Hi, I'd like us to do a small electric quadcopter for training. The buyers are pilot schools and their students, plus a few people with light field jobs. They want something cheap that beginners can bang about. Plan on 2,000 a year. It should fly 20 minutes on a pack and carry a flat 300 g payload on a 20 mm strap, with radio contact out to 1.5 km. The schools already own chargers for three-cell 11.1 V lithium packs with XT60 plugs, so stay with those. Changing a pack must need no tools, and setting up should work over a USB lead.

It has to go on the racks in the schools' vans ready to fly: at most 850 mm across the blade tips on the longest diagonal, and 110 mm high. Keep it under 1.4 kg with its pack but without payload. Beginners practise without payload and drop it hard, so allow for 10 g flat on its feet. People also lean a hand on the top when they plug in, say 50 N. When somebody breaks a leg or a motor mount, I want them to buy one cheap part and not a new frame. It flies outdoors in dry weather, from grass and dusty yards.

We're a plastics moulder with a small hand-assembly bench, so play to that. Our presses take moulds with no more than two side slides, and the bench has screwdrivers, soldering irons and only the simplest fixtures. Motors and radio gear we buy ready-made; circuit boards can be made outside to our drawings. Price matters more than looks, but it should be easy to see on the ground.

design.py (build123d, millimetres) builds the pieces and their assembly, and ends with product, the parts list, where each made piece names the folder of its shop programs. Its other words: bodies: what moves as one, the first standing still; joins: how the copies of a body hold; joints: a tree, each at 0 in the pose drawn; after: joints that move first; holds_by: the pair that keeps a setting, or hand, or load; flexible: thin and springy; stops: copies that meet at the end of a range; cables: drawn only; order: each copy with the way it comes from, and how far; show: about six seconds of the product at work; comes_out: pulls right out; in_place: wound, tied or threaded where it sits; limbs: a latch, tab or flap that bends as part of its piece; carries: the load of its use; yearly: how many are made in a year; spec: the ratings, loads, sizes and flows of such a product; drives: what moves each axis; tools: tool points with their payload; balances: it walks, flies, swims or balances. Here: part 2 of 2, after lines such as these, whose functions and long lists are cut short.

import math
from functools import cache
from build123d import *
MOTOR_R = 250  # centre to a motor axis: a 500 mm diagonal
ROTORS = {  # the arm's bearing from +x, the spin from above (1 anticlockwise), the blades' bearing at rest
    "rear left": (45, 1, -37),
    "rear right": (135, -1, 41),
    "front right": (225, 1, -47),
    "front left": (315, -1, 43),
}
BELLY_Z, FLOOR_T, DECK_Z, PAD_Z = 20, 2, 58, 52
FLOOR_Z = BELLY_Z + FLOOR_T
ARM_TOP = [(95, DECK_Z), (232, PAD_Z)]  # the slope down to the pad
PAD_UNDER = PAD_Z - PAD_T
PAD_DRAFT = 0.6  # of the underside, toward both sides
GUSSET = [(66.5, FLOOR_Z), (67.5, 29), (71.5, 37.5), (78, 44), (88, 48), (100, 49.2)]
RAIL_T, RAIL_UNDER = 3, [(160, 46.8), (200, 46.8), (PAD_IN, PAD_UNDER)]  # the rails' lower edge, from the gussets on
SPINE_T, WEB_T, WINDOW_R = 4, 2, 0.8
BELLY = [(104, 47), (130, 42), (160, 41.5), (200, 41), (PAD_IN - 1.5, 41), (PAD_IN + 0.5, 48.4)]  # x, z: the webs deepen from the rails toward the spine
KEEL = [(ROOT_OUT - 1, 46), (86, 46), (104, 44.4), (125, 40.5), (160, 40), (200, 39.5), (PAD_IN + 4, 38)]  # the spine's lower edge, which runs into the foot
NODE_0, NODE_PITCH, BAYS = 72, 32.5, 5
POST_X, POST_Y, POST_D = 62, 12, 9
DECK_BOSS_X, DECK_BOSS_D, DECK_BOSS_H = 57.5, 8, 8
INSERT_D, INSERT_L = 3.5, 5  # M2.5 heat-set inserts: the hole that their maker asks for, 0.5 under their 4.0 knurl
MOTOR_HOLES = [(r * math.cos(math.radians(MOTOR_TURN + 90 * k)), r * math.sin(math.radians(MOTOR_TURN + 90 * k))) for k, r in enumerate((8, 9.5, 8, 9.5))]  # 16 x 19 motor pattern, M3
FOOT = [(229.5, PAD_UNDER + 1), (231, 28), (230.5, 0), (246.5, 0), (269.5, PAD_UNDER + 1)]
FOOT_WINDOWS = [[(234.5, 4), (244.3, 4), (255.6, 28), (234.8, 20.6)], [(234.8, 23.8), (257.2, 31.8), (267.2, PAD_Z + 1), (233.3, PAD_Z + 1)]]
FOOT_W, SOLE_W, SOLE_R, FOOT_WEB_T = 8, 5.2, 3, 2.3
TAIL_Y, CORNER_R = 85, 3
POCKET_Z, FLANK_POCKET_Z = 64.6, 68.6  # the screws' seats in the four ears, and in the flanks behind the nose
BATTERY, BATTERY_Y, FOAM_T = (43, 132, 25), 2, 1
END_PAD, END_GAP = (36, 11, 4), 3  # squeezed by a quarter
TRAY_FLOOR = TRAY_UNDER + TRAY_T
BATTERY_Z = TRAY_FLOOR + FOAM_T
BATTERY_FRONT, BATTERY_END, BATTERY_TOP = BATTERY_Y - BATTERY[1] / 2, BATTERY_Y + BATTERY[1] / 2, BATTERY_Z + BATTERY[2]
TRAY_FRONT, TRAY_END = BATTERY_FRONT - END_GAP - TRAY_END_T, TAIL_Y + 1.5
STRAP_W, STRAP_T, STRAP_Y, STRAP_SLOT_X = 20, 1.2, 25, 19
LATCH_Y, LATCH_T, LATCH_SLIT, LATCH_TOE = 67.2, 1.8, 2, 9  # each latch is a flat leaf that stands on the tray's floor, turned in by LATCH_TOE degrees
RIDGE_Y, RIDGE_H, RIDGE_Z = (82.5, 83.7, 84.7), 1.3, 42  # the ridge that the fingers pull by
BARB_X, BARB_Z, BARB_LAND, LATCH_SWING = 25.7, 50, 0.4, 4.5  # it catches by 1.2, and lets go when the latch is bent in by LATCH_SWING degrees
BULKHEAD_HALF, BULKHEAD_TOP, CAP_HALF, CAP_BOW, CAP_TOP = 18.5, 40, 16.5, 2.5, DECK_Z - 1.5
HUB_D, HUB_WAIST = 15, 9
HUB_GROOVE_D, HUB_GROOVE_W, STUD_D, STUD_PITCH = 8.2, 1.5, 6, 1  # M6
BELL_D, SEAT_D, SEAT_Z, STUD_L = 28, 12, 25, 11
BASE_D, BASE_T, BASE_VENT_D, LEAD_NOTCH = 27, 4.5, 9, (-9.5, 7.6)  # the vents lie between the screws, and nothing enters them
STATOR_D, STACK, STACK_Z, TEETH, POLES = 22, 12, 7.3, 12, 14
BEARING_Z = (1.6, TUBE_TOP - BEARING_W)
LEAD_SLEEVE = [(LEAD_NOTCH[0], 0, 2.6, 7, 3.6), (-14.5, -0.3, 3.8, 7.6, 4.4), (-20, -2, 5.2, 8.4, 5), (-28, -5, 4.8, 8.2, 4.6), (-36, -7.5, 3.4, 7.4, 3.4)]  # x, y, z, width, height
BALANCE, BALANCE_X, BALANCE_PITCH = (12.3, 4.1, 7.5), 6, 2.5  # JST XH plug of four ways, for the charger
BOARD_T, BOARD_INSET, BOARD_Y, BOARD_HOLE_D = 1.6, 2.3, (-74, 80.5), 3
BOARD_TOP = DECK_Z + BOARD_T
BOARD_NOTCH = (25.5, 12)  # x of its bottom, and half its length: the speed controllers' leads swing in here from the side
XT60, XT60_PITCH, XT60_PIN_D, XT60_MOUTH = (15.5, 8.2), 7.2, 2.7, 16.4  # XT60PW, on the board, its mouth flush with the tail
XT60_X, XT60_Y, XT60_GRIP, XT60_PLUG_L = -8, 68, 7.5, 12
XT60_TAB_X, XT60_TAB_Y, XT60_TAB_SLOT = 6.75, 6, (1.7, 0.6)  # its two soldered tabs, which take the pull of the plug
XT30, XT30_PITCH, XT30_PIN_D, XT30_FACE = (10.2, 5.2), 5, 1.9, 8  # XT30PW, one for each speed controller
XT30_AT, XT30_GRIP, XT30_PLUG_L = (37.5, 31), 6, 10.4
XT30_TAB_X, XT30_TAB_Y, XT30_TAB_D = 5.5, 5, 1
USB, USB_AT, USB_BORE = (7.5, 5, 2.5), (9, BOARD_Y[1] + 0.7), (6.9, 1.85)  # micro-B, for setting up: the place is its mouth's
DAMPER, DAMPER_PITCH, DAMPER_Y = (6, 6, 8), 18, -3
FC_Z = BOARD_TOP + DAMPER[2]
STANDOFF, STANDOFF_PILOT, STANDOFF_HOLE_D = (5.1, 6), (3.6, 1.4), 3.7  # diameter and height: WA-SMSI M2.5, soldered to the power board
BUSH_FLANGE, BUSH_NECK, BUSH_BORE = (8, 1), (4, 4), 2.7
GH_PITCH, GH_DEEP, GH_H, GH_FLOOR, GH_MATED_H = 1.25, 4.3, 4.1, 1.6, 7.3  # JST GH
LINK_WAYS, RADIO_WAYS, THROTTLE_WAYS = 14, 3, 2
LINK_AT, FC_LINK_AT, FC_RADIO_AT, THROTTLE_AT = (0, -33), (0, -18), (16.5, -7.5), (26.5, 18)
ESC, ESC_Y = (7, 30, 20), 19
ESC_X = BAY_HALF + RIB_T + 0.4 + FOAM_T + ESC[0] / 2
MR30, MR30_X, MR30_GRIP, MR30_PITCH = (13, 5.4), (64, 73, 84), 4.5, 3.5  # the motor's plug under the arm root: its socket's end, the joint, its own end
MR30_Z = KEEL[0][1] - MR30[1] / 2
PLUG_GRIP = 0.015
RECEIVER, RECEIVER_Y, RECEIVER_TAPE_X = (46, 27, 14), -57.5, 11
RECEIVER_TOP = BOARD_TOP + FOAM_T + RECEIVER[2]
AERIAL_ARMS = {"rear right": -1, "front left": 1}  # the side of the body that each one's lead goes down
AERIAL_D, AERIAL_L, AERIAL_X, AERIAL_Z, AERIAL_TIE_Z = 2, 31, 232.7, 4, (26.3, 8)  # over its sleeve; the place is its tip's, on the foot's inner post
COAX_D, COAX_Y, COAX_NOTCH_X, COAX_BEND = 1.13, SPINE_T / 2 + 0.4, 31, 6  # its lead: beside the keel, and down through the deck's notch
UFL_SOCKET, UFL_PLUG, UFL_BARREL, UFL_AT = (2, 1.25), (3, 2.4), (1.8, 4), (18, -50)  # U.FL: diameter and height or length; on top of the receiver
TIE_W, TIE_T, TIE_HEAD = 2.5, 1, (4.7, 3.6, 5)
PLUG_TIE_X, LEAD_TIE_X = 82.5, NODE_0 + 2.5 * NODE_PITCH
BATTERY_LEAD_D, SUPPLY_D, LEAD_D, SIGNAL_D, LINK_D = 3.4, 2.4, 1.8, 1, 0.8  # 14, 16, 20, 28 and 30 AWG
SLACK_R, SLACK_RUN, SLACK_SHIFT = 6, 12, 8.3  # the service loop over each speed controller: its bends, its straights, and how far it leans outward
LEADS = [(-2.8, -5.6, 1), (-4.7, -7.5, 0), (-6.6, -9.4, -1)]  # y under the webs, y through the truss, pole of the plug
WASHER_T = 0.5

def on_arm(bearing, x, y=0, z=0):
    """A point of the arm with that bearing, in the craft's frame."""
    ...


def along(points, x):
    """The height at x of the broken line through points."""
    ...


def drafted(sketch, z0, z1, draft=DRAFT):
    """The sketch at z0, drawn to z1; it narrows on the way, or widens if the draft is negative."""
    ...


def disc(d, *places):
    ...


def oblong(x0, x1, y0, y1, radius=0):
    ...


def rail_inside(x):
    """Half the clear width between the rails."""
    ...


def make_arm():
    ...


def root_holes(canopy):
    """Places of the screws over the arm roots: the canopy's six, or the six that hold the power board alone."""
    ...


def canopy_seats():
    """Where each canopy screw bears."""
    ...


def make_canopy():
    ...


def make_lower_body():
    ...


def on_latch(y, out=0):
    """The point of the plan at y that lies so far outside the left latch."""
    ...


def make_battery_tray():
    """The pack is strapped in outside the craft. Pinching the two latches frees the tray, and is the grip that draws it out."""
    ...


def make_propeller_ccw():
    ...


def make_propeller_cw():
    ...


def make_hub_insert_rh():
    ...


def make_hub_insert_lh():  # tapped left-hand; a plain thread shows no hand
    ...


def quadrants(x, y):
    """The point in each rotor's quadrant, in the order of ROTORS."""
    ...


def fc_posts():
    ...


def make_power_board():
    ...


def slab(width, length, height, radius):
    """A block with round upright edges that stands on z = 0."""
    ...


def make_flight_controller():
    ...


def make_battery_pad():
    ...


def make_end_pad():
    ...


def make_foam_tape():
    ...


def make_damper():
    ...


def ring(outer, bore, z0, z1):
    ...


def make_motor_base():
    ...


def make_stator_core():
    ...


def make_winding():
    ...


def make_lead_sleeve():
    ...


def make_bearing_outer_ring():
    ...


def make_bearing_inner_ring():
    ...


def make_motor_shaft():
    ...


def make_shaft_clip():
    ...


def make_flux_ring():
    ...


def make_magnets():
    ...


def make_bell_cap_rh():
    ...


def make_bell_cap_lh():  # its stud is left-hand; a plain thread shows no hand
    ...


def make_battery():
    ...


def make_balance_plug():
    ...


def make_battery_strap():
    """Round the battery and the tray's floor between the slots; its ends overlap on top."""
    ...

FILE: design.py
def xt_section(size, inset=0):
    """The keyed section of an XT connector in x and z, standing on z = 0: the two corners at its minus pole are cut off."""
    w, h, cut = size[0] / 2 - inset, size[1] - inset, round(0.3 * size[1], 1)
    with BuildSketch() as section:
        Polygon((w, inset), (w, h), (cut - w, h), (-w, h - cut), (-w, inset + cut), (cut - w, inset), align=None)
    return Plane.XZ * section.sketch


def make_xt60_socket():
    with BuildPart() as socket:
        extrude(Pos(0, -2) * xt_section(XT60), amount=XT60_MOUTH + 2, dir=(0, 1, 0))
        extrude(Pos(0, XT60_MOUTH) * xt_section(XT60, 1), amount=XT60_GRIP, dir=(0, -1, 0), mode=Mode.SUBTRACT)
        add(drafted(disc(XT60_PIN_D - 0.1, (XT60_PITCH / 2, 0), (-XT60_PITCH / 2, 0)), 0, -BOARD_T - 1, 0))
        with BuildSketch(Plane.XY.offset(XT60[1] / 2)):
            with Locations((XT60_TAB_X, XT60_TAB_Y), (-XT60_TAB_X, XT60_TAB_Y)):
                Rectangle(XT60_TAB_SLOT[1] - 0.2, XT60_TAB_SLOT[0] - 0.5)
        extrude(amount=-XT60[1] / 2 - BOARD_T - 0.5)
    return socket.part


def make_xt60_plug():
    with BuildPart() as plug:
        extrude(xt_section(XT60, 0.15), amount=XT60_PLUG_L, dir=(0, 1, 0))
        extrude(xt_section(XT60, 1 - PLUG_GRIP), amount=XT60_GRIP, dir=(0, -1, 0))
    return plug.part


def make_supply_socket():
    with BuildPart() as socket:
        extrude(Pos(0, -1.5) * xt_section(XT30), amount=XT30_FACE + 1.5, dir=(0, 1, 0))
        extrude(Pos(0, XT30_FACE) * xt_section(XT30, 0.7 - PLUG_GRIP), amount=XT30_GRIP, dir=(0, 1, 0))
        add(drafted(disc(XT30_PIN_D - 0.1, (XT30_PITCH / 2, 0), (-XT30_PITCH / 2, 0)), 0, -BOARD_T - 1, 0))
        add(drafted(disc(XT30_TAB_D - 0.3, (XT30_TAB_X, XT30_TAB_Y), (-XT30_TAB_X, XT30_TAB_Y)), XT30[1] / 2, -BOARD_T - 0.5, 0))
        add(drafted(oblong(-XT30_TAB_X - 0.5, XT30_TAB_X + 0.5, XT30_TAB_Y - 1, XT30_TAB_Y + 1), 1, XT30[1] - 1, 0))  # the ears that hold the tabs
    return socket.part


def make_supply_plug():
    with BuildPart() as plug:
        extrude(xt_section(XT30, 0.05), amount=XT30_PLUG_L, dir=(0, 1, 0))
        extrude(xt_section(XT30, 0.7), amount=XT30_GRIP, dir=(0, 1, 0), mode=Mode.SUBTRACT)
    return plug.part


def make_usb_socket():
    """Its mouth is at y = 0, and faces +y."""
    with BuildPart() as socket:
        for (width, height), depth, mode in (((USB[0], USB[2]), USB[1], Mode.ADD), (USB_BORE, USB[1] - 1.2, Mode.SUBTRACT)):
            with BuildSketch(Plane.XZ) as mouth:
                with Locations((0, USB[2] / 2)):
                    Rectangle(width, height)
                chamfer(mouth.vertices().group_by(Axis.Y)[0], 0.7)
            extrude(amount=depth, mode=mode)
    return socket.part


def mr30_section(inset=0):
    """The MR30's keyed section: round at one side, square at the other."""
    with BuildSketch() as section:
        Rectangle(MR30[0] - 2 * inset, MR30[1] - 2 * inset)
        fillet(section.vertices().group_by(Axis.X)[-1], 2 - inset)
    return section.sketch


def make_motor_socket():
    with BuildPart() as socket:
        extrude(Plane.YZ * mr30_section(), amount=MR30_X[1] - MR30_X[0], dir=(-1, 0, 0))
        extrude(Plane.YZ * mr30_section(0.7), amount=MR30_GRIP, dir=(-1, 0, 0), mode=Mode.SUBTRACT)
    return socket.part


def make_motor_plug():
    with BuildPart() as plug:
        extrude(Plane.YZ * mr30_section(), amount=MR30_X[2] - MR30_X[1], dir=(1, 0, 0))
        extrude(Plane.YZ * mr30_section(0.7 - PLUG_GRIP), amount=MR30_GRIP, dir=(-1, 0, 0))
    return plug.part


def gh_plug(ways, grip=PLUG_GRIP):
    half = (ways + 1) * GH_PITCH / 2 + grip
    with BuildPart() as plug:
        add(drafted(oblong(-half, half, -1.5 - grip, 1 + grip), GH_FLOOR, GH_MATED_H, 0))
        add(drafted(oblong(-1.5, 1.5, 1, 1.6), GH_FLOOR, GH_MATED_H, 0))  # the latch, which keys it
    return plug.part


def gh_socket(ways):
    with BuildPart() as socket:
        add(slab((ways + 2.6) * GH_PITCH, GH_DEEP, GH_H, 0.3))
        add(gh_plug(ways, 0), mode=Mode.SUBTRACT)
    return socket.part


def make_link_socket():
    return gh_socket(LINK_WAYS)


def make_link_plug():
    return gh_plug(LINK_WAYS)


def make_radio_socket():
    return gh_socket(RADIO_WAYS)


def make_radio_plug():
    return gh_plug(RADIO_WAYS)


def make_throttle_socket():
    return gh_socket(THROTTLE_WAYS)


def make_throttle_plug():
    return gh_plug(THROTTLE_WAYS)


def make_speed_controller():
    with BuildPart() as controller:
        Box(*ESC, align=(Align.CENTER, Align.CENTER, Align.MIN))
        fillet(controller.edges().filter_by(Axis.Y), 1.5)
    return controller.part


def make_receiver():
    """With a U.FL socket for each aerial."""
    with BuildPart() as receiver:
        add(slab(*RECEIVER, 2))
        chamfer(receiver.edges().group_by(Axis.Z)[-1], 1)
        with Locations(*[(side * UFL_AT[0], UFL_AT[1] - RECEIVER_Y, RECEIVER[2]) for side in AERIAL_ARMS.values()]):
            add(ring(UFL_SOCKET[0], 0, 0, UFL_SOCKET[1]))
    return receiver.part


def make_aerial():
    """The whip in its sleeve, standing on its tip."""
    with BuildPart() as aerial:
        add(ring(AERIAL_D, 0, 0, AERIAL_L))
        fillet(aerial.edges().group_by(Axis.Z)[0], AERIAL_D / 4)
    return aerial.part


def make_aerial_plug():
    """Its lead leaves toward +y."""
    with BuildPart() as plug:
        add(ring(UFL_PLUG[0], 0, 0, UFL_PLUG[1]))
        with BuildSketch(Plane.XZ):
            with Locations((0, UFL_PLUG[1] / 2)):
                Circle(UFL_BARREL[0] / 2)
        extrude(amount=-UFL_BARREL[1])
        add(ring(UFL_SOCKET[0] - 2 * PLUG_GRIP, 0, 0, UFL_SOCKET[1]), mode=Mode.SUBTRACT)
    return plug.part


def cable_tie(points, head_z):
    """A tie drawn tight along the (y, z) points, with its head on the +y side."""
    with BuildPart() as tie:
        with BuildSketch(Plane.YZ) as loop:
            Polygon(*points, align=None)
            inside = loop.sketch_local
            offset(amount=TIE_T, kind=Kind.INTERSECTION)
            add(inside, mode=Mode.SUBTRACT)
        extrude(amount=TIE_W / 2, both=True)
        with Locations((0, max(y for y, _ in points) + 0.5, head_z)):
            Box(*TIE_HEAD, align=(Align.CENTER, Align.MIN, Align.CENTER))
    return tie.part


def make_plug_tie():
    s, half, top = SPINE_T / 2, MR30[0] / 2, KEEL[0][1]
    side = [(half, top - MR30[1]), (half, top), (s, top + 2), (s, DECK_Z)]
    return cable_tie([*side, *[(-y, z) for y, z in side[::-1]]], MR30_Z)


def make_lead_tie():
    """Round the spine, the motor's leads on one side of it, and the way of an aerial's lead on the other."""
    s, top, bottom = SPINE_T / 2, along(ARM_TOP, LEAD_TIE_X - TIE_W / 2), along(KEEL, LEAD_TIE_X + TIE_W / 2)
    y, z = LEADS[-1][0] - LEAD_D / 2, lead_z(LEAD_TIE_X, LEADS[-1][0])
    coax = COAX_Y + COAX_D / 2
    return cable_tie([(y, z - 1.1), (-s, bottom - 0.3), (coax, bottom), (coax, z), (s, top), (-s, top), (-s, z + 2), (y, z + 1)], z)


def foot_side(z):
    """Half the foot's thickness at that height."""
    return along([(-1, SOLE_W / 2), (PAD_Z, FOOT_W / 2)], z)


def foot_tie(z):
    """Round the foot's inner post and the aerial at that height. Its y points inboard from the aerial, and its z across the arm."""
    inboard, outboard = AERIAL_X - along([FOOT[2][::-1], FOOT[1][::-1]], z - TIE_W / 2), AERIAL_X - FOOT_WINDOWS[1][0][0]
    side = foot_side(z + TIE_W / 2)
    return cable_tie([(outboard, -side), (inboard, -side), (inboard, side), (AERIAL_D / 3, side + AERIAL_D), (-AERIAL_D / 3, side + AERIAL_D), (outboard, side)], 0)


def make_aerial_tie():
    return foot_tie(AERIAL_TIE_Z[0])


def make_tip_tie():
    return foot_tie(AERIAL_TIE_Z[1])


def lead_z(x, y):
    """The height of a motor lead, close under the sloping webs."""
    spine, rail = along(BELLY, x), along([GUSSET[-1], *RAIL_UNDER], x)
    return along([(SPINE_T / 4, spine), (rail_inside(x), rail)], abs(y)) - LEAD_D / 2 - 0.4


def cap_screw(d, length, head, key, washer=0):
    """ISO 4762: its head is as high as the thread is thick. A captive washer of that diameter lies on z = 0."""
    seat = WASHER_T if washer else 0
    with BuildPart() as screw:
        add(ring(head, 0, seat, seat + d) + ring(d, 0, seat - length, seat))
        chamfer(screw.edges().group_by(Axis.Z)[-1] + screw.edges().group_by(Axis.Z)[0], d / 10)
        with BuildSketch(Plane.XY.offset(seat + d)):
            RegularPolygon(key / 2, 6, major_radius=False)
        extrude(amount=-0.55 * d, mode=Mode.SUBTRACT)
        if washer:
            add(ring(washer, 0, 0, seat))
    return screw.part


def make_frame_screw():
    return cap_screw(2.5, 6, 4.5, 2)


def make_floor_screw():
    return cap_screw(2.5, 8, 4.5, 2, 6)


def make_canopy_screw():
    return cap_screw(2.5, 12, 4.5, 2, 6)


def make_flank_screw():
    return cap_screw(2.5, 16, 4.5, 2, 6)


def make_motor_screw():
    return cap_screw(3, 8, 5.5, 2.5, 7)


def make_stop_screw():
    return cap_screw(2.5, 10, 4.5, 2, BUSH_FLANGE[0])


def make_standoff():
    with BuildPart() as standoff:
        add(ring(STANDOFF[0], 2.5, 0, STANDOFF[1]))
        add(ring(STANDOFF_PILOT[0], 2.5, -STANDOFF_PILOT[1], 0))
    return standoff.part


def make_stop_bush():
    with BuildPart() as bush:
        add(ring(BUSH_FLANGE[0], BUSH_BORE, 0, BUSH_FLANGE[1]))
        add(ring(BUSH_NECK[0], BUSH_BORE, BUSH_FLANGE[1], BUSH_FLANGE[1] + BUSH_NECK[1]))
    return bush.part


def make_arm_insert():
    """Its body fills the seat. The knurl, 4.0 across, melts 0.25 deep into the seat's wall and displaces 8 mm3."""
    return ring(INSERT_D, 2.5, -INSERT_L, 0)  # knurl and thread are left plain


# ---------------------------------------------------------------- Places

UPSIDE_DOWN = Rot(180, 0, 0)
ARMS = [Rot(0, 0, bearing) for bearing, _, _ in ROTORS.values()]
MOTORS = [arm * Pos(MOTOR_R, 0, PAD_Z) for arm in ARMS]
BELLS = [Pos(on_arm(bearing, MOTOR_R, 0, PAD_Z)) * Rot(0, 0, rest) for bearing, _, rest in ROTORS.values()]
CCW_BELLS, CW_BELLS = ([bell for bell, (_, spin, _) in zip(BELLS, ROTORS.values()) if spin == way] for way in (1, -1))
POSTS = [Pos(POST_X, y) for y in (POST_Y, -POST_Y)]
ARM_INSERTS = [*[Pos(0, 0, DECK_Z) * place for place in (*POSTS, Pos(DECK_BOSS_X, 0))], *[Pos(0, 0, FLOOR_Z) * post * UPSIDE_DOWN for post in POSTS]]
SCREW_SEATS = [Pos(MOTOR_R + x, y, PAD_UNDER + abs(y) * math.tan(math.radians(PAD_DRAFT))) * UPSIDE_DOWN for x, y in MOTOR_HOLES]
ESC_TAPES = [Pos(x, y, FLOOR_Z + ESC[2] / 2) * Rot(0, math.copysign(90, x), 0) for x, y in quadrants(ESC_X - ESC[0] / 2 - FOAM_T, ESC_Y)]
LINKS = [Pos(*LINK_AT, BOARD_TOP), Pos(*FC_LINK_AT, FC_Z + BOARD_T)]
RADIO = Pos(*FC_RADIO_AT, FC_Z + BOARD_T)
SUPPLIES = [Pos(x, y, BOARD_TOP) * Rot(0, 0, 180 * (y > 0)) for x, y in quadrants(*XT30_AT)]  # their mouths face the notches
THROTTLES = [Pos(x, y, BOARD_TOP) for x, y in quadrants(*THROTTLE_AT)]
END_PAD_Z = [BATTERY_Z + 1.2 + (END_PAD[1] + 0.6) * (row + 0.5) for row in range(2)]
END_PADS = [*[Pos(0, BATTERY_FRONT - END_GAP, z) * Rot(-90, 0, 0) for z in END_PAD_Z], Pos(0, BATTERY_END + END_GAP, END_PAD_Z[0]) * Rot(90, 0, 0)]
BALANCE_Y = BATTERY_END + END_GAP + 7
FC_POSTS = [Pos(x, y, BOARD_TOP) for x, y in fc_posts()]
AERIAL_FEET = [Rot(0, 0, ROTORS[name][0]) * Pos(AERIAL_X, 0) for name in AERIAL_ARMS]
ON_FOOT = Pos(0, foot_side(AERIAL_Z) + AERIAL_D / 2, AERIAL_Z) * Rot(-math.degrees(math.atan(foot_side(1) - foot_side(0))), 0, 0)
AERIAL_TIE, TIP_TIE = (Plane((0, 0, z), (0, 0, -1), (0, 1, 0)).location for z in AERIAL_TIE_Z)

if __name__ == "__main__":
    arm, insert, tape, damper, controller = make_arm(), make_arm_insert(), make_foam_tape(), make_damper(), make_speed_controller()
    frame_screw, floor_screw, canopy_screw, flank_screw, motor_screw = make_frame_screw(), make_floor_screw(), make_canopy_screw(), make_flank_screw(), make_motor_screw()
    base, core, winding, sleeve = make_motor_base(), make_stator_core(), make_winding(), make_lead_sleeve()
    outer_ring, inner_ring, shaft, clip = make_bearing_outer_ring(), make_bearing_inner_ring(), make_motor_shaft(), make_shaft_clip()
    flux_ring, magnets, cap_rh, cap_lh = make_flux_ring(), make_magnets(), make_bell_cap_rh(), make_bell_cap_lh()
    ccw, cw, hub_rh, hub_lh = make_propeller_ccw(), make_propeller_cw(), make_hub_insert_rh(), make_hub_insert_lh()
    motor_socket, motor_plug, plug_tie, lead_tie = make_motor_socket(), make_motor_plug(), make_plug_tie(), make_lead_tie()
    link_socket, link_plug, end_pad = make_link_socket(), make_link_plug(), make_end_pad()
    supply_socket, supply_plug, throttle_socket, throttle_plug = make_supply_socket(), make_supply_plug(), make_throttle_socket(), make_throttle_plug()
    standoff, stop_bush, stop_screw = make_standoff(), make_stop_bush(), make_stop_screw()
    aerial, aerial_plug, aerial_tie, tip_tie = make_aerial(), make_aerial_plug(), make_aerial_tie(), make_tip_tie()
    seat = Pos(0, 0, SEAT_Z)
    assembly = Compound(children=[
        Location() * make_lower_body(),  # Lower body-1
        Location() * make_canopy(),  # Canopy-1
        Location() * make_battery_tray(),  # Battery tray-1
        *[place * arm for place in ARMS],  # Arm
        *[place * spot * insert for place in ARMS for spot in ARM_INSERTS],  # Arm insert
        *[place * Pos(0, 0, BELLY_Z) * post * UPSIDE_DOWN * floor_screw for place in ARMS for post in POSTS],  # Floor screw
        *[Pos(p.X, p.Y, BOARD_TOP) * frame_screw for p in root_holes(False)],  # Frame screw
        *[Pos(p) * canopy_screw for p in canopy_seats() if p.Z == POCKET_Z],  # Canopy screw
        *[Pos(p) * flank_screw for p in canopy_seats() if p.Z == FLANK_POCKET_Z],  # Flank screw
        *[place * base for place in MOTORS],  # Motor base
        *[place * core for place in MOTORS],  # Stator core
        *[place * winding for place in MOTORS],  # Winding
        *[place * sleeve for place in MOTORS],  # Lead sleeve
        *[place * Pos(0, 0, z) * outer_ring for place in MOTORS for z in BEARING_Z],  # Bearing outer ring
        *[place * Pos(0, 0, z) * inner_ring for place in BELLS for z in BEARING_Z],  # Bearing inner ring
        *[place * shaft for place in BELLS],  # Motor shaft
        *[place * clip for place in BELLS],  # Shaft clip
        *[place * flux_ring for place in BELLS],  # Flux ring
        *[place * magnets for place in BELLS],  # Magnets
        *[place * cap_rh for place in CCW_BELLS],  # Bell cap RH
        *[place * cap_lh for place in CW_BELLS],  # Bell cap LH
        *[place * spot * motor_screw for place in ARMS for spot in SCREW_SEATS],  # Motor screw
        *[place * seat * ccw for place in CCW_BELLS],  # Propeller CCW
        *[place * seat * cw for place in CW_BELLS],  # Propeller CW
        *[place * seat * hub_rh for place in CCW_BELLS],  # Hub insert RH
        *[place * seat * hub_lh for place in CW_BELLS],  # Hub insert LH
        *[place * Pos(MR30_X[1], 0, MR30_Z) * motor_socket for place in ARMS],  # Motor socket
        *[place * Pos(MR30_X[1], 0, MR30_Z) * motor_plug for place in ARMS],  # Motor plug
        *[place * Pos(PLUG_TIE_X, 0) * plug_tie for place in ARMS],  # Plug tie
        *[place * Pos(LEAD_TIE_X, 0) * lead_tie for place in ARMS],  # Lead tie
        *[Pos(x, y, FLOOR_Z) * controller for x, y in quadrants(ESC_X, ESC_Y)],  # Speed controller
        *[place * tape for place in ESC_TAPES],  # Foam tape
        *[Pos(side * RECEIVER_TAPE_X, RECEIVER_Y, BOARD_TOP) * tape for side in (1, -1)],  # Foam tape
        Pos(0, RECEIVER_Y, BOARD_TOP + FOAM_T) * make_receiver(),  # Receiver-1
        *[place * ON_FOOT * aerial for place in AERIAL_FEET],  # Aerial
        *[place * AERIAL_TIE * aerial_tie for place in AERIAL_FEET],  # Aerial tie
        *[place * TIP_TIE * tip_tie for place in AERIAL_FEET],  # Tip tie
        *[Pos(side * UFL_AT[0], UFL_AT[1], RECEIVER_TOP) * aerial_plug for side in AERIAL_ARMS.values()],  # Aerial plug
        Pos(0, 0, DECK_Z) * make_power_board(),  # Power board-1
        Pos(XT60_X, XT60_Y, BOARD_TOP) * make_xt60_socket(),  # XT60 socket-1
        Pos(XT60_X, XT60_Y + XT60_MOUTH, BOARD_TOP) * make_xt60_plug(),  # XT60 plug-1
        Pos(*USB_AT, BOARD_TOP) * make_usb_socket(),  # USB socket-1
        *[place * supply_socket for place in SUPPLIES],  # Supply socket
        *[place * Pos(0, XT30_FACE) * supply_plug for place in SUPPLIES],  # Supply plug
        *[place * throttle_socket for place in THROTTLES],  # Throttle socket
        *[place * throttle_plug for place in THROTTLES],  # Throttle plug
        *[Pos(x, DAMPER_Y + y, BOARD_TOP) * damper for x, y in quadrants(DAMPER_PITCH / 2, DAMPER_PITCH / 2)],  # Damper
        *[place * standoff for place in FC_POSTS],  # Standoff
        *[place * Pos(0, 0, STANDOFF[1]) * stop_bush for place in FC_POSTS],  # Stop bush
        *[place * Pos(0, 0, STANDOFF[1] + BUSH_FLANGE[1] + BUSH_NECK[1]) * stop_screw for place in FC_POSTS],  # Stop screw
        Pos(0, 0, FC_Z) * make_flight_controller(),  # Flight controller-1
        *[place * link_socket for place in LINKS],  # Link socket
        *[place * link_plug for place in LINKS],  # Link plug
        RADIO * make_radio_socket(),  # Radio socket-1
        RADIO * make_radio_plug(),  # Radio plug-1
        Pos(0, BATTERY_Y, TRAY_FLOOR) * make_battery_pad(),  # Battery pad-1
        *[place * end_pad for place in END_PADS],  # End pad
        Pos(0, BATTERY_Y, BATTERY_Z) * make_battery(),  # Battery-1
        Pos(BALANCE_X, BALANCE_Y, TRAY_FLOOR) * make_balance_plug(),  # Balance plug-1
        Pos(0, STRAP_Y) * make_battery_strap(),  # Battery strap-1
    ])


# ---------------------------------------------------------------- Product

MOTOR = "brushless outrunner motor 2212, 920 KV, 15 A, M6 stud, sold in right- and left-hand pairs"
PACK = "lithium polymer battery pack 3S, 11.1 V, 5200 mAh, 30C, 132 x 43 x 25, with balance lead"
UP, DOWN, AFT, AHEAD = [0, 0, 1], [0, 0, -1], [0, 1, 0], [0, -1, 0]


def copies(name, first, count):
    return [f"{name}-{n}" for n in range(first, first + count)]


def handed(k, ccw, cw):
    """The copy for rotor k (1 to 4) of a piece that has two hands."""
    return f"{ccw if k % 2 else cw}-{(k + 1) // 2}"


def stator_parts(k):
    return [f"Motor base-{k}", f"Stator core-{k}", f"Winding-{k}", f"Lead sleeve-{k}", *copies("Bearing outer ring", 2 * k - 1, 2)]


def bell_parts(k):
    return [handed(k, "Bell cap RH", "Bell cap LH"), f"Flux ring-{k}", f"Magnets-{k}", f"Motor shaft-{k}", f"Shaft clip-{k}", *copies("Bearing inner ring", 2 * k - 1, 2)]


def propeller_parts(k):
    return [handed(k, "Propeller CCW", "Propeller CW"), handed(k, "Hub insert RH", "Hub insert LH")]


def motor_part(material, finish, grams, **more):
    return {"bought": MOTOR, "material": material, "finish": finish, "grams": grams, **more}


def stud(left):
    return [{"male": True, "d": STUD_D, "pitch": STUD_PITCH, "left": left, "from": [0, 0, SEAT_Z + STUD_L], "to": [0, 0, SEAT_Z]}]


def sems(d, length, pitch, washer, lock, grams):
    """A cap screw with a captive washer."""
    return {"bought": f"socket cap screw M{d} x {length} with captive washer {washer} x {WASHER_T} (sems), {lock}", "material": "steel", "finish": "blackened steel", "grams": grams,
            "threads": [{"male": True, "d": d, "pitch": pitch, "from": [0, 0, 0], "to": [0, 0, WASHER_T - length]}]}


def cable(d, colour, *points, bearing=0, body="frame"):
    """A lead on one body through (place, direction) pairs; with a bearing they are given on that arm."""
    return {"d": d, "finish": f"{colour} rubber", "through": [[body, *([round(v, 2) for v in on_arm(bearing, *p)] for p in pair)] for pair in points]}


def motor_leads(bearing):
    """Three phases from the plug at the root, under the webs beside the keel, and up through the truss into the motor's sleeve."""
    out, node = (1, 0, 0), NODE_0 + (BAYS - 1) * NODE_PITCH
    end_x, end_z = MOTOR_R + LEAD_SLEEVE[-1][0], PAD_Z + LEAD_SLEEVE[-1][2]
    return [cable(LEAD_D, "black", ((MR30_X[2], pole * MR30_PITCH, MR30_Z), out), ((BELLY[0][0], y, MR30_Z + 0.5 - pole), out),
                  *[((x, y, lead_z(x, y)), out) for x in (BELLY[1][0], LEAD_TIE_X, node - 26)],
                  ((node - 7, dive, lead_z(node, dive)), out), ((node, dive, (lead_z(node, dive) + end_z) / 2), (1, 0, 3)), ((node + 7, dive, end_z), out), ((end_x, dive, end_z), out), bearing=bearing)
            for y, dive, pole in LEADS]

def controller_leads(bearing, sx, sy):
    """Supply (sleeved in black) and throttle up through the deck's notch to their keyed plugs on top, and three phases through a service loop and over the apron to the socket at the arm's root."""
    top, face, along_y = FLOOR_Z + ESC[2], ESC_X + ESC[0] / 2, (0, sy, 0)
    plug_y, plug_z = XT30_AT[1] - XT30_FACE - XT30_PLUG_L, BOARD_TOP + XT30[1] / 2
    leads = []
    for pole, y in ((1, plug_y - SUPPLY_BEND + 1), (-1, plug_y - 2)):
        x = sx * (XT30_AT[0] + pole * XT30_PITCH / 2)
        leads.append(cable(SUPPLY_D, "black", ((sx * face, sy * y, top - 2 * SUPPLY_BEND), (sx, 0, 0)), ((sx * (face + SUPPLY_BEND), sy * y, top - SUPPLY_BEND), UP),
                           ((x, sy * (plug_y - SUPPLY_BEND), plug_z - SUPPLY_BEND), UP), ((x, sy * plug_y, plug_z), along_y)))
    (x, y), riser, notch, mated = THROTTLE_AT, BOARD_NOTCH[0] + 1.5, BOARD_NOTCH[1] - 2.5, BOARD_TOP + GH_MATED_H
    leads += [cable(SIGNAL_D, colour, ((sx * ESC_X + dx, sy * notch, top), UP), ((sx * riser + dx, sy * notch, DECK_Z - 1), UP), ((sx * x + dx, sy * notch, mated), UP),
                    ((sx * x + dx, sy * (y + notch) / 2, mated + (y - notch) / 2), along_y), ((sx * x + dx, sy * y, mated), DOWN)) for dx, colour in cores(["white", "black"])]
    end, low, bend = ESC_Y + ESC[1] / 2, top - 2.5, math.pi * SLACK_R / 2
    lean = SLACK_SHIFT / (4 * bend + SLACK_RUN)
    loop = [  # the length of lead so far, y, z, and its way in y and z
        (0, end, low, 1, 0), (bend, end + SLACK_R, low + SLACK_R, 0, 1), (2 * bend, end, low + 2 * SLACK_R, -1, 0), (2 * bend + SLACK_RUN, end - SLACK_RUN, low + 2 * SLACK_R, -1, 0),
        (3 * bend + SLACK_RUN, end - SLACK_RUN - SLACK_R, low + SLACK_R, 0, -1), (4 * bend + SLACK_RUN, end - SLACK_RUN, low, 1, 0), (4 * bend + 1.5 * SLACK_RUN, end - SLACK_RUN / 2, low, 1, 0)]
    for *_, pole in LEADS:
        x = ESC_X - pole * sx * sy * (LEAD_D + 0.2)
        leads.append(cable(LEAD_D, "black", *[((sx * (x + lean * run), sy * y, z), (sx * lean, sy * dy, dz)) for run, y, z, dy, dz in loop],
                           (on_arm(bearing, MR30_X[0], pole * MR30_PITCH, MR30_Z), on_arm(bearing, 1))))
    return leads


def aerial_lead(bearing, side):
    """From its plug on the receiver down through the deck's notch, over the service loop and the motor's plug, and beside the keel to the foot."""
    x, turn, high, low, onward = side * COAX_NOTCH_X, side * COAX_BEND / 2, RECEIVER_TOP + UFL_PLUG[1] / 2, DECK_Z - 3, (0, -side, 0)
    over_plug, whip, whip_top = KEEL[0][1] + 0.7, foot_side(AERIAL_Z + AERIAL_L) + AERIAL_D / 2, AERIAL_Z + AERIAL_L
    in_body = [((side * UFL_AT[0], UFL_AT[1] + UFL_BARREL[1], high), AFT), ((x, turn - COAX_BEND, high), AFT), ((x, turn, high - COAX_BEND), DOWN), ((x, turn, low + COAX_BEND), DOWN),
               ((x, -turn, low), onward), ((side * (ESC_X + SLACK_SHIFT), -side * (ESC_Y + 5), low), (side * 0.3, -side, 0))]
    under_arm = [(POST_X, COAX_Y, over_plug), (KEEL[1][0], COAX_Y, over_plug), *[(x, COAX_Y, lead_z(x, COAX_Y) + 0.3) for x in (BELLY[0][0], BELLY[1][0], LEAD_TIE_X, BELLY[3][0])],
                 (AERIAL_X - COAX_BEND, whip, whip_top + COAX_BEND)]
    slopes = [(1, 0, -0.15 * (x == BELLY[0][0])) for x, _, _ in under_arm]
    return cable(COAX_D, "black", *in_body, *[(on_arm(bearing, *p), on_arm(bearing, *way)) for p, way in zip(under_arm, slopes)], (on_arm(bearing, AERIAL_X, whip, whip_top), DOWN))


def cores(colours, pitch=GH_PITCH):
    """Each core of a lead: its place across the plug, and its colour."""
    return [((k - (len(colours) - 1) / 2) * pitch, colour) for k, colour in enumerate(colours)]


def battery_leads():
    """The two poles leave through the tray's tail wall and loop up to their plug in the open; the taps of the three cells end in the tray."""
    plug, low, high = XT60_Y + XT60_MOUTH + XT60_PLUG_L, XT60_Z - 2 * LOOP_R, BATTERY_TOP - 3
    turn = BALANCE_Y - BATTERY_END
    return [*[cable(BATTERY_LEAD_D, colour, ((XT60_X + x, BATTERY_END, low), AFT), ((XT60_X + x, plug, low), AFT), ((XT60_X + x, plug + LOOP_R, low + LOOP_R), UP), ((XT60_X + x, plug, XT60_Z), AHEAD), body="tray")
              for x, colour in cores(["black", "red"], XT60_PITCH)],
            *[cable(SIGNAL_D, colour, ((BALANCE_X + x, BATTERY_END, high), AFT), ((BALANCE_X + x, BALANCE_Y, high - turn), DOWN), ((BALANCE_X + x, BALANCE_Y, TRAY_FLOOR + BALANCE[2]), DOWN), body="tray")
              for x, colour in cores(["red", "yellow", "blue", "black"], BALANCE_PITCH)]]


def link_lead():
    """5 V, two grounds, battery voltage, buzzer, four throttles, the compass bus, the armed lamp and USB: fine silicone cores, formed to their arch before they are plugged in, so that they leave the dampers free."""
    (x, y0), y1, top = LINK_AT, FC_LINK_AT[1], FC_Z + BOARD_T + GH_MATED_H
    return [cable(LINK_D, colour, ((x + dx, y0, BOARD_TOP + GH_MATED_H), UP), ((x + dx, y0, top), UP), ((x + dx, (y0 + y1) / 2, top + (y1 - y0) / 2), AFT), ((x + dx, y1, top), DOWN))
            for dx, colour in cores(["red", "black", *["white"] * (LINK_WAYS - 3), "black"])]


def radio_lead():
    """5 V, ground and serial data."""
    (x, y), top = FC_RADIO_AT, FC_Z + BOARD_T + GH_MATED_H
    return [cable(SIGNAL_D, colour, ((x + dx, RECEIVER_Y + RECEIVER[1] / 2, RECEIVER_Z), AFT), ((x + dx, y - 5, top + 5), AFT), ((x + dx, y, top), DOWN))
            for dx, colour in cores(["red", "black", "white"])]


def arm_steps(k):
    """The leads of the motor and of an aerial are laid under the arm on the bench."""
    return {"group": f"arm {k}", "steps": [
        {"put": [f"Arm-{k}"]},
        {"put": copies("Arm insert", 5 * k - 4, 3), "from": UP, "travel": 10},
        {"put": copies("Arm insert", 5 * k - 1, 2), "from": DOWN, "travel": 10},
        {"put": stator_parts(k) + bell_parts(k), "from": UP, "travel": 20},
        {"put": copies("Motor screw", 4 * k - 3, 4), "from": DOWN, "travel": 60},
        *[step for n, arm, bearing in AERIALS if arm == k for step in (
            {"put": [f"Aerial-{n}"], "from": list(on_arm(bearing, 0, 1)), "travel": 25}, {"put": [f"Aerial tie-{n}", f"Tip tie-{n}"], "in_place": "tied"})],
        {"put": [f"Lead tie-{k}"], "in_place": "tied"}]}


def pair(name, first, second, way):
    """A group of two pieces: the second is pushed on the first from that way."""
    return {"group": name, "steps": [{"put": [first]}, {"put": [second], "from": list(way), "travel": 15}]}


NUMBERED = [(k, name, *rotor) for k, (name, rotor) in enumerate(ROTORS.items(), 1)]
AERIALS = [(n, k, bearing) for n, arm in enumerate(AERIAL_ARMS, 1) for k, name, bearing, *_ in NUMBERED if name == arm]
RECEIVER_Z = RECEIVER_TOP - 3
XT60_Z, LOOP_R, SUPPLY_BEND = BOARD_TOP + XT60[1] / 2, 10.6, 7.5
TRAY = ["Battery tray-1", "Battery pad-1", *copies("End pad", 1, 3), "Battery-1", "Balance plug-1", "Battery strap-1"]
DECK_SOCKETS = ["XT60 socket-1", "USB socket-1", "Link socket-1", *copies("Supply socket", 1, 4), *copies("Throttle socket", 1, 4), *copies("Standoff", 1, 4)]
LATCHES = {"left latch": 1, "right latch": -1}
TRAY_TRAVEL = TAIL_Y - TRAY_FRONT


def latch(name, side):
    """It bends in about its foot on the tray's floor."""
    (x, y), (x0, x1), foot = on_latch(RIDGE_Y[0], -LATCH_T / 2), sorted((side * (BULKHEAD_HALF + 0.1), side * (BARB_X + 1))), TRAY_FLOOR + 0.5
    return {"name": name, "of": "Battery tray-1", "box": [[x0, LATCH_Y - 0.5, foot], [x1, TRAY_END + 1, DECK_Z]], "at": [side * x, y, foot],
            "axis": list(Vector(0, -side).rotate(Axis.Z, side * LATCH_TOE)), "range": [0, LATCH_SWING]}


def spin_up(turns, yaw=0):
    """All four rotors so many turns on; yaw speeds up one diagonal and slows the other."""
    return {name: 360 * (spin * turns + yaw) for _, name, _, spin, _ in NUMBERED}


product = {
    "name": "Training quadcopter",
    "yearly": 2000,
    "pieces": {
        "Lower body": {"folder": "lower_body", "material": "PC-ABS", "finish": "#232325 plastic"},
        "Canopy": {"folder": "canopy", "material": "PC-ABS", "finish": "#b8400f plastic"},
        "Battery tray": {"folder": "battery_tray", "material": "PC-ABS", "finish": "#232325 plastic"},
        "Arm": {"folder": "arm", "material": "PA6-GF30", "finish": "#29292b plastic"},
        "Propeller CCW": {"folder": "propeller_ccw", "material": "PA6-GF30", "finish": "#4b4950 plastic"},
        "Propeller CW": {"folder": "propeller_cw", "material": "PA6-GF30", "finish": "#4b4950 plastic"},
        "Hub insert RH": {"folder": "hub_insert_rh", "material": "brass C360", "finish": "brass"},
        "Hub insert LH": {"folder": "hub_insert_lh", "material": "brass C360", "finish": "brass"},
        "Power board": {"folder": "power_board", "material": "FR4", "finish": "black"},
        "Flight controller": {"folder": "flight_controller", "material": "FR4", "finish": "green"},
        "Battery pad": {"folder": "battery_pad", "material": "foam", "finish": "dark grey foam"},
        "End pad": {"folder": "end_pad", "material": "foam", "finish": "dark grey foam"},
        "Foam tape": {"folder": "foam_tape", "material": "foam", "finish": "dark grey foam"},
        "Damper": {"folder": "damper", "material": "foam", "finish": "grey foam"},
        "Motor base": motor_part("aluminium 7075", "black anodised", 7.5, threads=[{"male": False, "d": 3, "pitch": 0.5, "from": [x, y, 0], "to": [x, y, BASE_T]} for x, y in MOTOR_HOLES]),
        "Stator core": motor_part("electrical steel", "steel", 13),
        "Winding": motor_part("copper", "copper", 10),
        "Lead sleeve": motor_part("polyolefin", "black plastic", 4),  # with the mass of its three leads
        "Bearing outer ring": motor_part("bearing steel", "steel", 0.6),
        "Bearing inner ring": motor_part("bearing steel", "steel", 0.2),
        "Motor shaft": motor_part("hardened steel", "steel", 1.7),
        "Shaft clip": motor_part("spring steel", "blackened steel", 0.1),
        "Flux ring": motor_part("mild steel", "blackened steel", 7.8),
        "Magnets": motor_part("neodymium", "nickel", 10),
        "Bell cap RH": motor_part("aluminium 7075", "black anodised", 4, threads=stud(False)),
        "Bell cap LH": motor_part("aluminium 7075", "black anodised", 4, threads=stud(True)),
        "Speed controller": {"bought": "brushless speed controller (ESC) 30 A, 2 to 4 cells, with low-voltage cut-off, in heat-shrink, with leads, those to the motor 80 long", "material": "circuit board", "finish": "dark grey plastic", "grams": 20},
        "Receiver": {"bought": "radio receiver 2.4 GHz, 8 channels, serial output, 5 V, 1.5 km, diversity, two U.FL aerial sockets", "material": "ABS", "finish": "black plastic", "grams": 17},
        "Aerial": {"bought": "quarter-wave whip aerial 2.4 GHz, sleeved, on 300 mm of 1.13 coaxial lead", "material": "polyolefin", "finish": "black plastic", "grams": 1.1},  # with the mass of its lead
        "Aerial plug": {"bought": "U.FL coaxial plug, 50 ohm, on the aerial's lead", "material": "brass", "finish": "gold", "grams": 0.1},
        "Battery": {"bought": PACK, "material": "lithium polymer", "finish": "dark blue plastic", "grams": 370},
        "Balance plug": {"bought": PACK, "material": "PA6", "finish": "white plastic", "grams": 0.5},
        "Battery strap": {"bought": "hook-and-loop battery strap 20 x 200", "material": "nylon webbing", "finish": "black fabric", "grams": 4, "flexible": True},
        "XT60 socket": {"bought": "XT60PW-M right-angle board connector, 45 A, 60 A peak", "material": "PA6", "finish": "yellow plastic", "grams": 4},
        "XT60 plug": {"bought": "XT60H-F plug with its sheath, on the battery's lead, 45 A, 60 A peak", "material": "PA6", "finish": "yellow plastic", "grams": 4},
        "Supply socket": {"bought": "XT30PW-F right-angle board connector, 15 A, 30 A peak", "material": "PA6", "finish": "yellow plastic", "grams": 1.3},
        "Supply plug": {"bought": "XT30U-M cable plug, 15 A, 30 A peak", "material": "PA6", "finish": "yellow plastic", "grams": 0.9},
        "Throttle socket": {"bought": "JST GH socket BM02B-GHS-TBT, 2 ways, 1 A", "material": "PA6", "finish": "white plastic", "grams": 0.1},
        "Throttle plug": {"bought": "JST GH plug GHR-02V-S, 2 ways, 1 A", "material": "PA6", "finish": "white plastic", "grams": 0.2},
        "USB socket": {"bought": "USB micro-B board socket Molex 105017, 1.8 A", "material": "stainless steel", "finish": "nickel", "grams": 0.3},
        "Motor socket": {"bought": "MR30-F three-pole cable socket, 15 A, 30 A peak", "material": "PA6", "finish": "black plastic", "grams": 1.5},
        "Motor plug": {"bought": "MR30-M three-pole cable plug, 15 A, 30 A peak", "material": "PA6", "finish": "black plastic", "grams": 1.5},
        "Link socket": {"bought": "JST GH socket BM14B-GHS-TBT, 14 ways, 1 A", "material": "PA6", "finish": "white plastic", "grams": 0.5},
        "Link plug": {"bought": "JST GH plug GHR-14V-S, 14 ways, 1 A", "material": "PA6", "finish": "white plastic", "grams": 1},
        "Radio socket": {"bought": "JST GH socket BM03B-GHS-TBT, 3 ways, 1 A", "material": "PA6", "finish": "white plastic", "grams": 0.2},
        "Radio plug": {"bought": "JST GH plug GHR-03V-S, 3 ways, 1 A", "material": "PA6", "finish": "white plastic", "grams": 0.3},
        "Plug tie": {"bought": "cable tie 2.5 x 100, nylon, 80 N", "material": "pa66", "finish": "black plastic", "grams": 0.3, "flexible": True},
        "Lead tie": {"bought": "cable tie 2.5 x 100, nylon, 80 N", "material": "pa66", "finish": "black plastic", "grams": 0.3, "flexible": True},
        "Aerial tie": {"bought": "cable tie 2.5 x 100, nylon, 80 N", "material": "pa66", "finish": "black plastic", "grams": 0.3, "flexible": True},
        "Tip tie": {"bought": "cable tie 2.5 x 100, nylon, 80 N", "material": "pa66", "finish": "black plastic", "grams": 0.3, "flexible": True},
        "Standoff": {"bought": "surface-mount spacer WA-SMSI M2.5 x 6, tinned steel, tapped through", "material": "steel", "finish": "tin", "grams": 0.9,
                     "threads": [{"male": False, "d": 2.5, "pitch": 0.45, "from": [0, 0, STANDOFF[1]], "to": [0, 0, -STANDOFF_PILOT[1]]}]},
        "Stop bush": {"bought": "nylon shoulder washer for M2.5, neck 4 x 4, flange 8 x 1", "material": "pa66", "finish": "white plastic", "grams": 0.1},
        "Stop screw": sems(2.5, 10, 0.45, BUSH_FLANGE[0], "with locking patch", 0.7),  # only 0.05 N m above the running torque: 15 MPa in the bush's neck
        # The M2.5 screws have dry patches, since liquid threadlocker cracks PC-ABS, and are tightened 0.15 N m above the running torque that the driver
        # measures on the way in: 300 N. The motor screws get threadlocker and 0.25 N m: 420 N. Under each washer the plastic bears 14 MPa.
        "Frame screw": {"bought": "ISO4762 M2.5x6 with locking patch", "finish": "blackened steel"},
        "Floor screw": sems(2.5, 8, 0.45, 6, "with locking patch", 0.6),
        "Canopy screw": sems(2.5, 12, 0.45, 6, "with locking patch", 0.7),
        "Flank screw": sems(2.5, 16, 0.45, 6, "with locking patch", 0.8),
        "Motor screw": sems(3, 8, 0.5, 7, "set with threadlocker", 0.9),
        "Arm insert": {"bought": "INSERT M2.5x5"},  # heat-set, knurl 4.0, for a 3.5 hole
    },
    "bodies": {"frame": ["Lower body-1"], "tray": [*TRAY, "XT60 plug-1"], **{f"{name} rotor": bell_parts(k) + propeller_parts(k) for k, name, *_ in NUMBERED}},
    "joins": [
        *[[*propeller_parts(k), "overmould"] for k, *_ in NUMBERED],
        # These inserts are melted in, and hold by their 4.0 knurls in the 3.5 seats
        *[[insert, f"Arm-{k}", "press"] for k, *_ in NUMBERED for insert in copies("Arm insert", 5 * k - 4, 5)],
        # Plugs are pushed in by hand and pull out again: sprung contacts hold the XT30, MR30 and U.FL, and a latch each JST GH
        *[[f"{kind} plug-{k}", f"{kind} socket-{k}", "press"] for kind in ("Motor", "Supply", "Throttle") for k, *_ in NUMBERED],
        *[[f"{kind} plug-{k}", f"{kind} socket-{k}", "press"] for kind, k in (("Link", 1), ("Link", 2), ("Radio", 1))],
        *[[plug, "Receiver-1", "press"] for plug in copies("Aerial plug", 1, 2)],
        *[[socket, "Power board-1", "solder"] for socket in DECK_SOCKETS],
        ["Link socket-2", "Flight controller-1", "solder"],
        ["Radio socket-1", "Flight controller-1", "solder"],
        # All the foam is self-adhesive: the battery's pads on their backs, the rest on both faces
        *[[pad, "Battery tray-1", "glue"] for pad in ("Battery pad-1", *copies("End pad", 1, 3))],
        *[[f"Foam tape-{k}", other, "glue"] for k, *_ in NUMBERED for other in ("Lower body-1", f"Speed controller-{k}")],
        *[[tape, other, "glue"] for tape in copies("Foam tape", 5, 2) for other in ("Power board-1", "Receiver-1")],
        *[[damper, other, "glue"] for damper in copies("Damper", 1, 4) for other in ("Power board-1", "Flight controller-1")],
        *[[f"{tie}-{k}", f"{other}-{k}", "tie"] for k, *_ in NUMBERED for tie, other in (("Plug tie", "Motor plug"), ("Plug tie", "Arm"), ("Lead tie", "Arm"))],
        *[[f"{tie}-{n}", other, "tie"] for n, k, _ in AERIALS for tie in ("Aerial tie", "Tip tie") for other in (f"Aerial-{n}", f"Arm-{k}")],
        # The strap closes by hook and loop on top of the pack, with the tray out of the craft
        ["Battery strap-1", "Battery tray-1", "tie"],
        ["Battery strap-1", "Battery-1", "tie"],
    ],
    "joints": [
        *[{"name": name, "type": "hinge", "on": "frame", "moves": f"{name} rotor", "at": list(on_arm(bearing, MOTOR_R, 0, PAD_Z + STACK_Z)), "axis": UP} for _, name, bearing, *_ in NUMBERED],
        {"name": "tray", "type": "slide", "on": "frame", "moves": "tray", "at": [0, 0, FLOOR_Z], "axis": AFT, "range": [0, TRAY_TRAVEL], "comes_out": True,
         "after": dict.fromkeys(LATCHES, LATCH_SWING), "holds_by": ["Battery tray-1", "Lower body-1"]},
    ],
    "limbs": [latch(name, side) for name, side in LATCHES.items()],
    "stops": [{"joint": "tray", "at": 0, "between": ["Battery tray-1", "Lower body-1"]}],
    # Direct drive: 920 rpm/V is 10.4 mN m/A over 0.5 A of idle current, so 14 A give 0.14 N m and 15 A give 0.15.
    # The propeller asks 0.045 N m at 4,700 rpm to hover, 0.055 at 5,300 with the payload, and 0.1 N m and 11 A at full throttle, near 7,000 rpm.
    # The firmware holds each rotor over 3,900 rpm in flight (70% of hover thrust), and runs up through the arms' sway, near 3,200, on the ground
    # Each rotor is only ever driven one way, and coasts to rest, since braking would unscrew its propeller; its hinge turns both ways
    "drives": [{"joint": name, "by": [f"Stator core-{k}", f"Magnets-{k}"], "rated": 0.14, "peak": 0.15, "speed": 7000 * 6, "brake": False} for k, name, *_ in NUMBERED],
    "tools": [{"on": "Lower body-1", "at": [0, 0, BELLY_Z], "payload_kg": 0.3}],  # on a second strap through the floor's slots, which passes under the tray between its runners
    "balances": True,  # it flies
    # Rails
    #   11.1 V, 12 A in hover and 45 A at full throttle: battery (5.2 Ah, 30C), 14 AWG, XT60, 60 A fuse F1, the power board's planes.
    #     The keyed XT60 stands in the open at the tail. It is plugged in last, with the craft on its feet and the tray latched, and pulling it cuts everything.
    #   5 V, 2 A: 2 A fuse F2 and step-down converter U1 on the power board, or the USB socket, each through a diode; it feeds the buzzer and,
    #     through the link lead, the flight controller and receiver. On USB alone the motors are dead. U4 clamps the USB lines against static discharge.
    #   3.3 V, 0.6 A: one regulator on the flight controller, for microcontroller, gyroscope, accelerometer and barometer; one in the nose, for the compass.
    # Loads
    #   Each motor (15 A): its 30 A speed controller, fed by two 16 AWG leads from an XT30 socket on the power board; three 20 AWG phases through an MR30 plug.
    #   Each speed controller's throttle: a timer output of the microcontroller, through the link lead, the power board and a two-way JST GH plug.
    #   Buzzer, red armed lamp, battery voltage, compass and USB: through the link lead. The green lamp burns whenever the pack is plugged in.
    #   The compass lies 56 ahead of the nearest motor current, which gives it under 1 uT across at full throttle, against the earth's 20.
    #   Receiver: a serial input, through the radio lead; a coaxial lead to each aerial. Two more serial ports are free, for telemetry and a satellite receiver.
    #   A flight pack has no protection board, which would cut the motors in the air: at 3.5 V a cell the flight controller beeps and lands,
    #   and at 3 V the speed controllers stop. The pack is unplugged after a flight, and charged outside the craft through its balance plug.
    #   Once the pack is plugged in, the motors stay dead until the pilot arms them by radio with the throttle shut. Disarming by radio stops all four. There are no brakes or encoders: the speed controllers sense back-EMF.
    #   Mixing, arming, disarming and landing are firmware, which is loaded and set up through the USB socket
    "cables": [
        *[lead for _, _, bearing, *_ in NUMBERED for lead in motor_leads(bearing)],
        *[lead for (_, _, bearing, *_), signs in zip(NUMBERED, quadrants(1, 1)) for lead in controller_leads(bearing, *signs)],
        *battery_leads(),
        *link_lead(),
        *radio_lead(),
        *[aerial_lead(ROTORS[name][0], side) for name, side in AERIAL_ARMS.items()],
    ],
    "order": [
        {"put": ["Lower body-1"]},
        *[step for (k, *_), (side, _) in zip(NUMBERED, quadrants(1, 1)) for step in (
            pair(f"controller {k}", f"Speed controller-{k}", f"Foam tape-{k}", (-side, 0, 0)), {"put": [f"@controller {k}"], "path": [[2 * side, 0, 0], [0, 0, 45]]})],
        *[step for k, *_ in NUMBERED for step in (arm_steps(k), {"put": [f"@arm {k}"], "from": UP, "travel": 45},
                                                  {"put": copies("Floor screw", 2 * k - 1, 2), "from": DOWN, "travel": 15})],
        # The socket is already on the controller's leads, and the plug was soldered to the motor's on the bench, once they ran through the truss. With the service loop
        # drawn out, they are mated in the open under the arm, one in each hand; the slack is then pulled back over the controller, and the pair is tied up
        *[step for k, _, bearing, *_ in NUMBERED for step in (
            pair(f"motor connector {k}", f"Motor socket-{k}", f"Motor plug-{k}", on_arm(bearing, 1)), {"put": [f"@motor connector {k}"], "path": [[0, 0, -6], list(on_arm(bearing, 20)), [0, 0, -30]]},
            {"put": [f"Plug tie-{k}"], "in_place": "tied"})],
        {"group": "deck", "steps": [{"put": ["Power board-1"]}, {"put": DECK_SOCKETS, "from": UP, "travel": 10}]},
        {"put": ["@deck"], "from": UP, "travel": 20},  # the controllers' and aerials' leads hang out of the side windows meanwhile
        {"put": copies("Frame screw", 1, 6), "from": UP, "travel": 15},
        *[{"put": [f"Supply plug-{k}"], "path": [[0, -side * (XT30_GRIP + 1), 0], [0, 0, 15]]} for (k, *_), (_, side) in zip(NUMBERED, quadrants(1, 1))],
        {"put": copies("Throttle plug", 1, 4), "from": UP, "travel": 20},
        # Setting pins in the standoffs centre the bushes and the board's holes until the foam has stuck; the stop screws then take their place
        {"put": copies("Damper", 1, 4) + copies("Stop bush", 1, 4) + copies("Foam tape", 5, 2), "from": UP, "travel": 15},
        {"group": "autopilot", "steps": [{"put": ["Flight controller-1"]}, {"put": ["Link socket-2", "Radio socket-1"], "from": UP, "travel": 10}]},
        {"put": ["@autopilot"], "from": UP, "travel": 20},
        {"put": copies("Stop screw", 1, 4), "from": UP, "travel": 20},
        {"put": ["Receiver-1"], "from": UP, "travel": 20},
        {"put": ["Link plug-1", "Link plug-2", "Radio plug-1", *copies("Aerial plug", 1, 2)], "from": UP, "travel": 20},
        {"put": ["Canopy-1"], "from": UP, "travel": 40},
        {"put": copies("Canopy screw", 1, 4) + copies("Flank screw", 1, 2), "from": UP, "travel": 35},
        {"group": "cartridge", "steps": [
            {"put": ["Battery tray-1"]},
            {"put": ["Battery pad-1", *copies("End pad", 1, 3)], "from": UP, "travel": 40},
            {"put": ["Battery-1", "Balance plug-1"], "from": UP, "travel": 40},
            {"put": ["Battery strap-1"], "in_place": "threaded"}]},
        {"put": ["@cartridge"], "from": AFT, "travel": TRAY_TRAVEL + 5},
        {"put": ["XT60 plug-1"], "from": AFT, "travel": 20},
        # Each propeller leaves its mould with the insert in it, is trimmed and balanced to 1 g mm (0.5 N at full speed),
        # and is screwed onto the stud against its own turning, so that drag keeps it tight
        *[step for k, *_ in NUMBERED for step in (pair(f"propeller {k}", *propeller_parts(k)[::-1], UP), {"put": [f"@propeller {k}"], "from": UP, "travel": 20})],
    ],
    "show": [
        {"move": spin_up(1), "seconds": 1.2},
        {"move": spin_up(5), "seconds": 1.4, "steady": True},
        {"move": spin_up(9, 1), "seconds": 1.2, "steady": True},
        {"move": spin_up(13), "seconds": 1.2, "steady": True},
        {"move": spin_up(14), "seconds": 1},
    ],
    "carries": [{"on": ["Lower body-1"], "newtons": 3}],
    "spec": {
        "size": [None, None, 99],
        "grams": 1200,
        "volts": 11.1,
        "watts": 136,  # in hover
        "run_hours": 20 / 60,
        "loads": [
            *[{"on": propeller_parts(k)[0], "newtons": 6.7, "way": UP, "at": list(on_arm(bearing, MOTOR_R, 0, PAD_Z + SEAT_Z + HUB_WAIST))} for k, _, bearing, *_ in NUMBERED],  # 680 g of thrust
            *[{"on": "Battery-1", "newtons": 36, "way": way} for way in (DOWN, AHEAD, AFT)],  # a hard landing, 10 g
            *[{"on": "Arm-1", "newtons": 30, "way": list(on_arm(NUMBERED[0][2], *way)), "at": list(on_arm(NUMBERED[0][2], (FOOT[2][0] + FOOT[3][0]) / 2))}
              for way in ((0, 0, 1), (-1, 0, 0), (0, 1, 0))],  # a foot's share of it: upward, and with drift along or across the arm
            {"on": "Canopy-1", "newtons": 50, "way": DOWN},  # a hand
        ],
    },
}
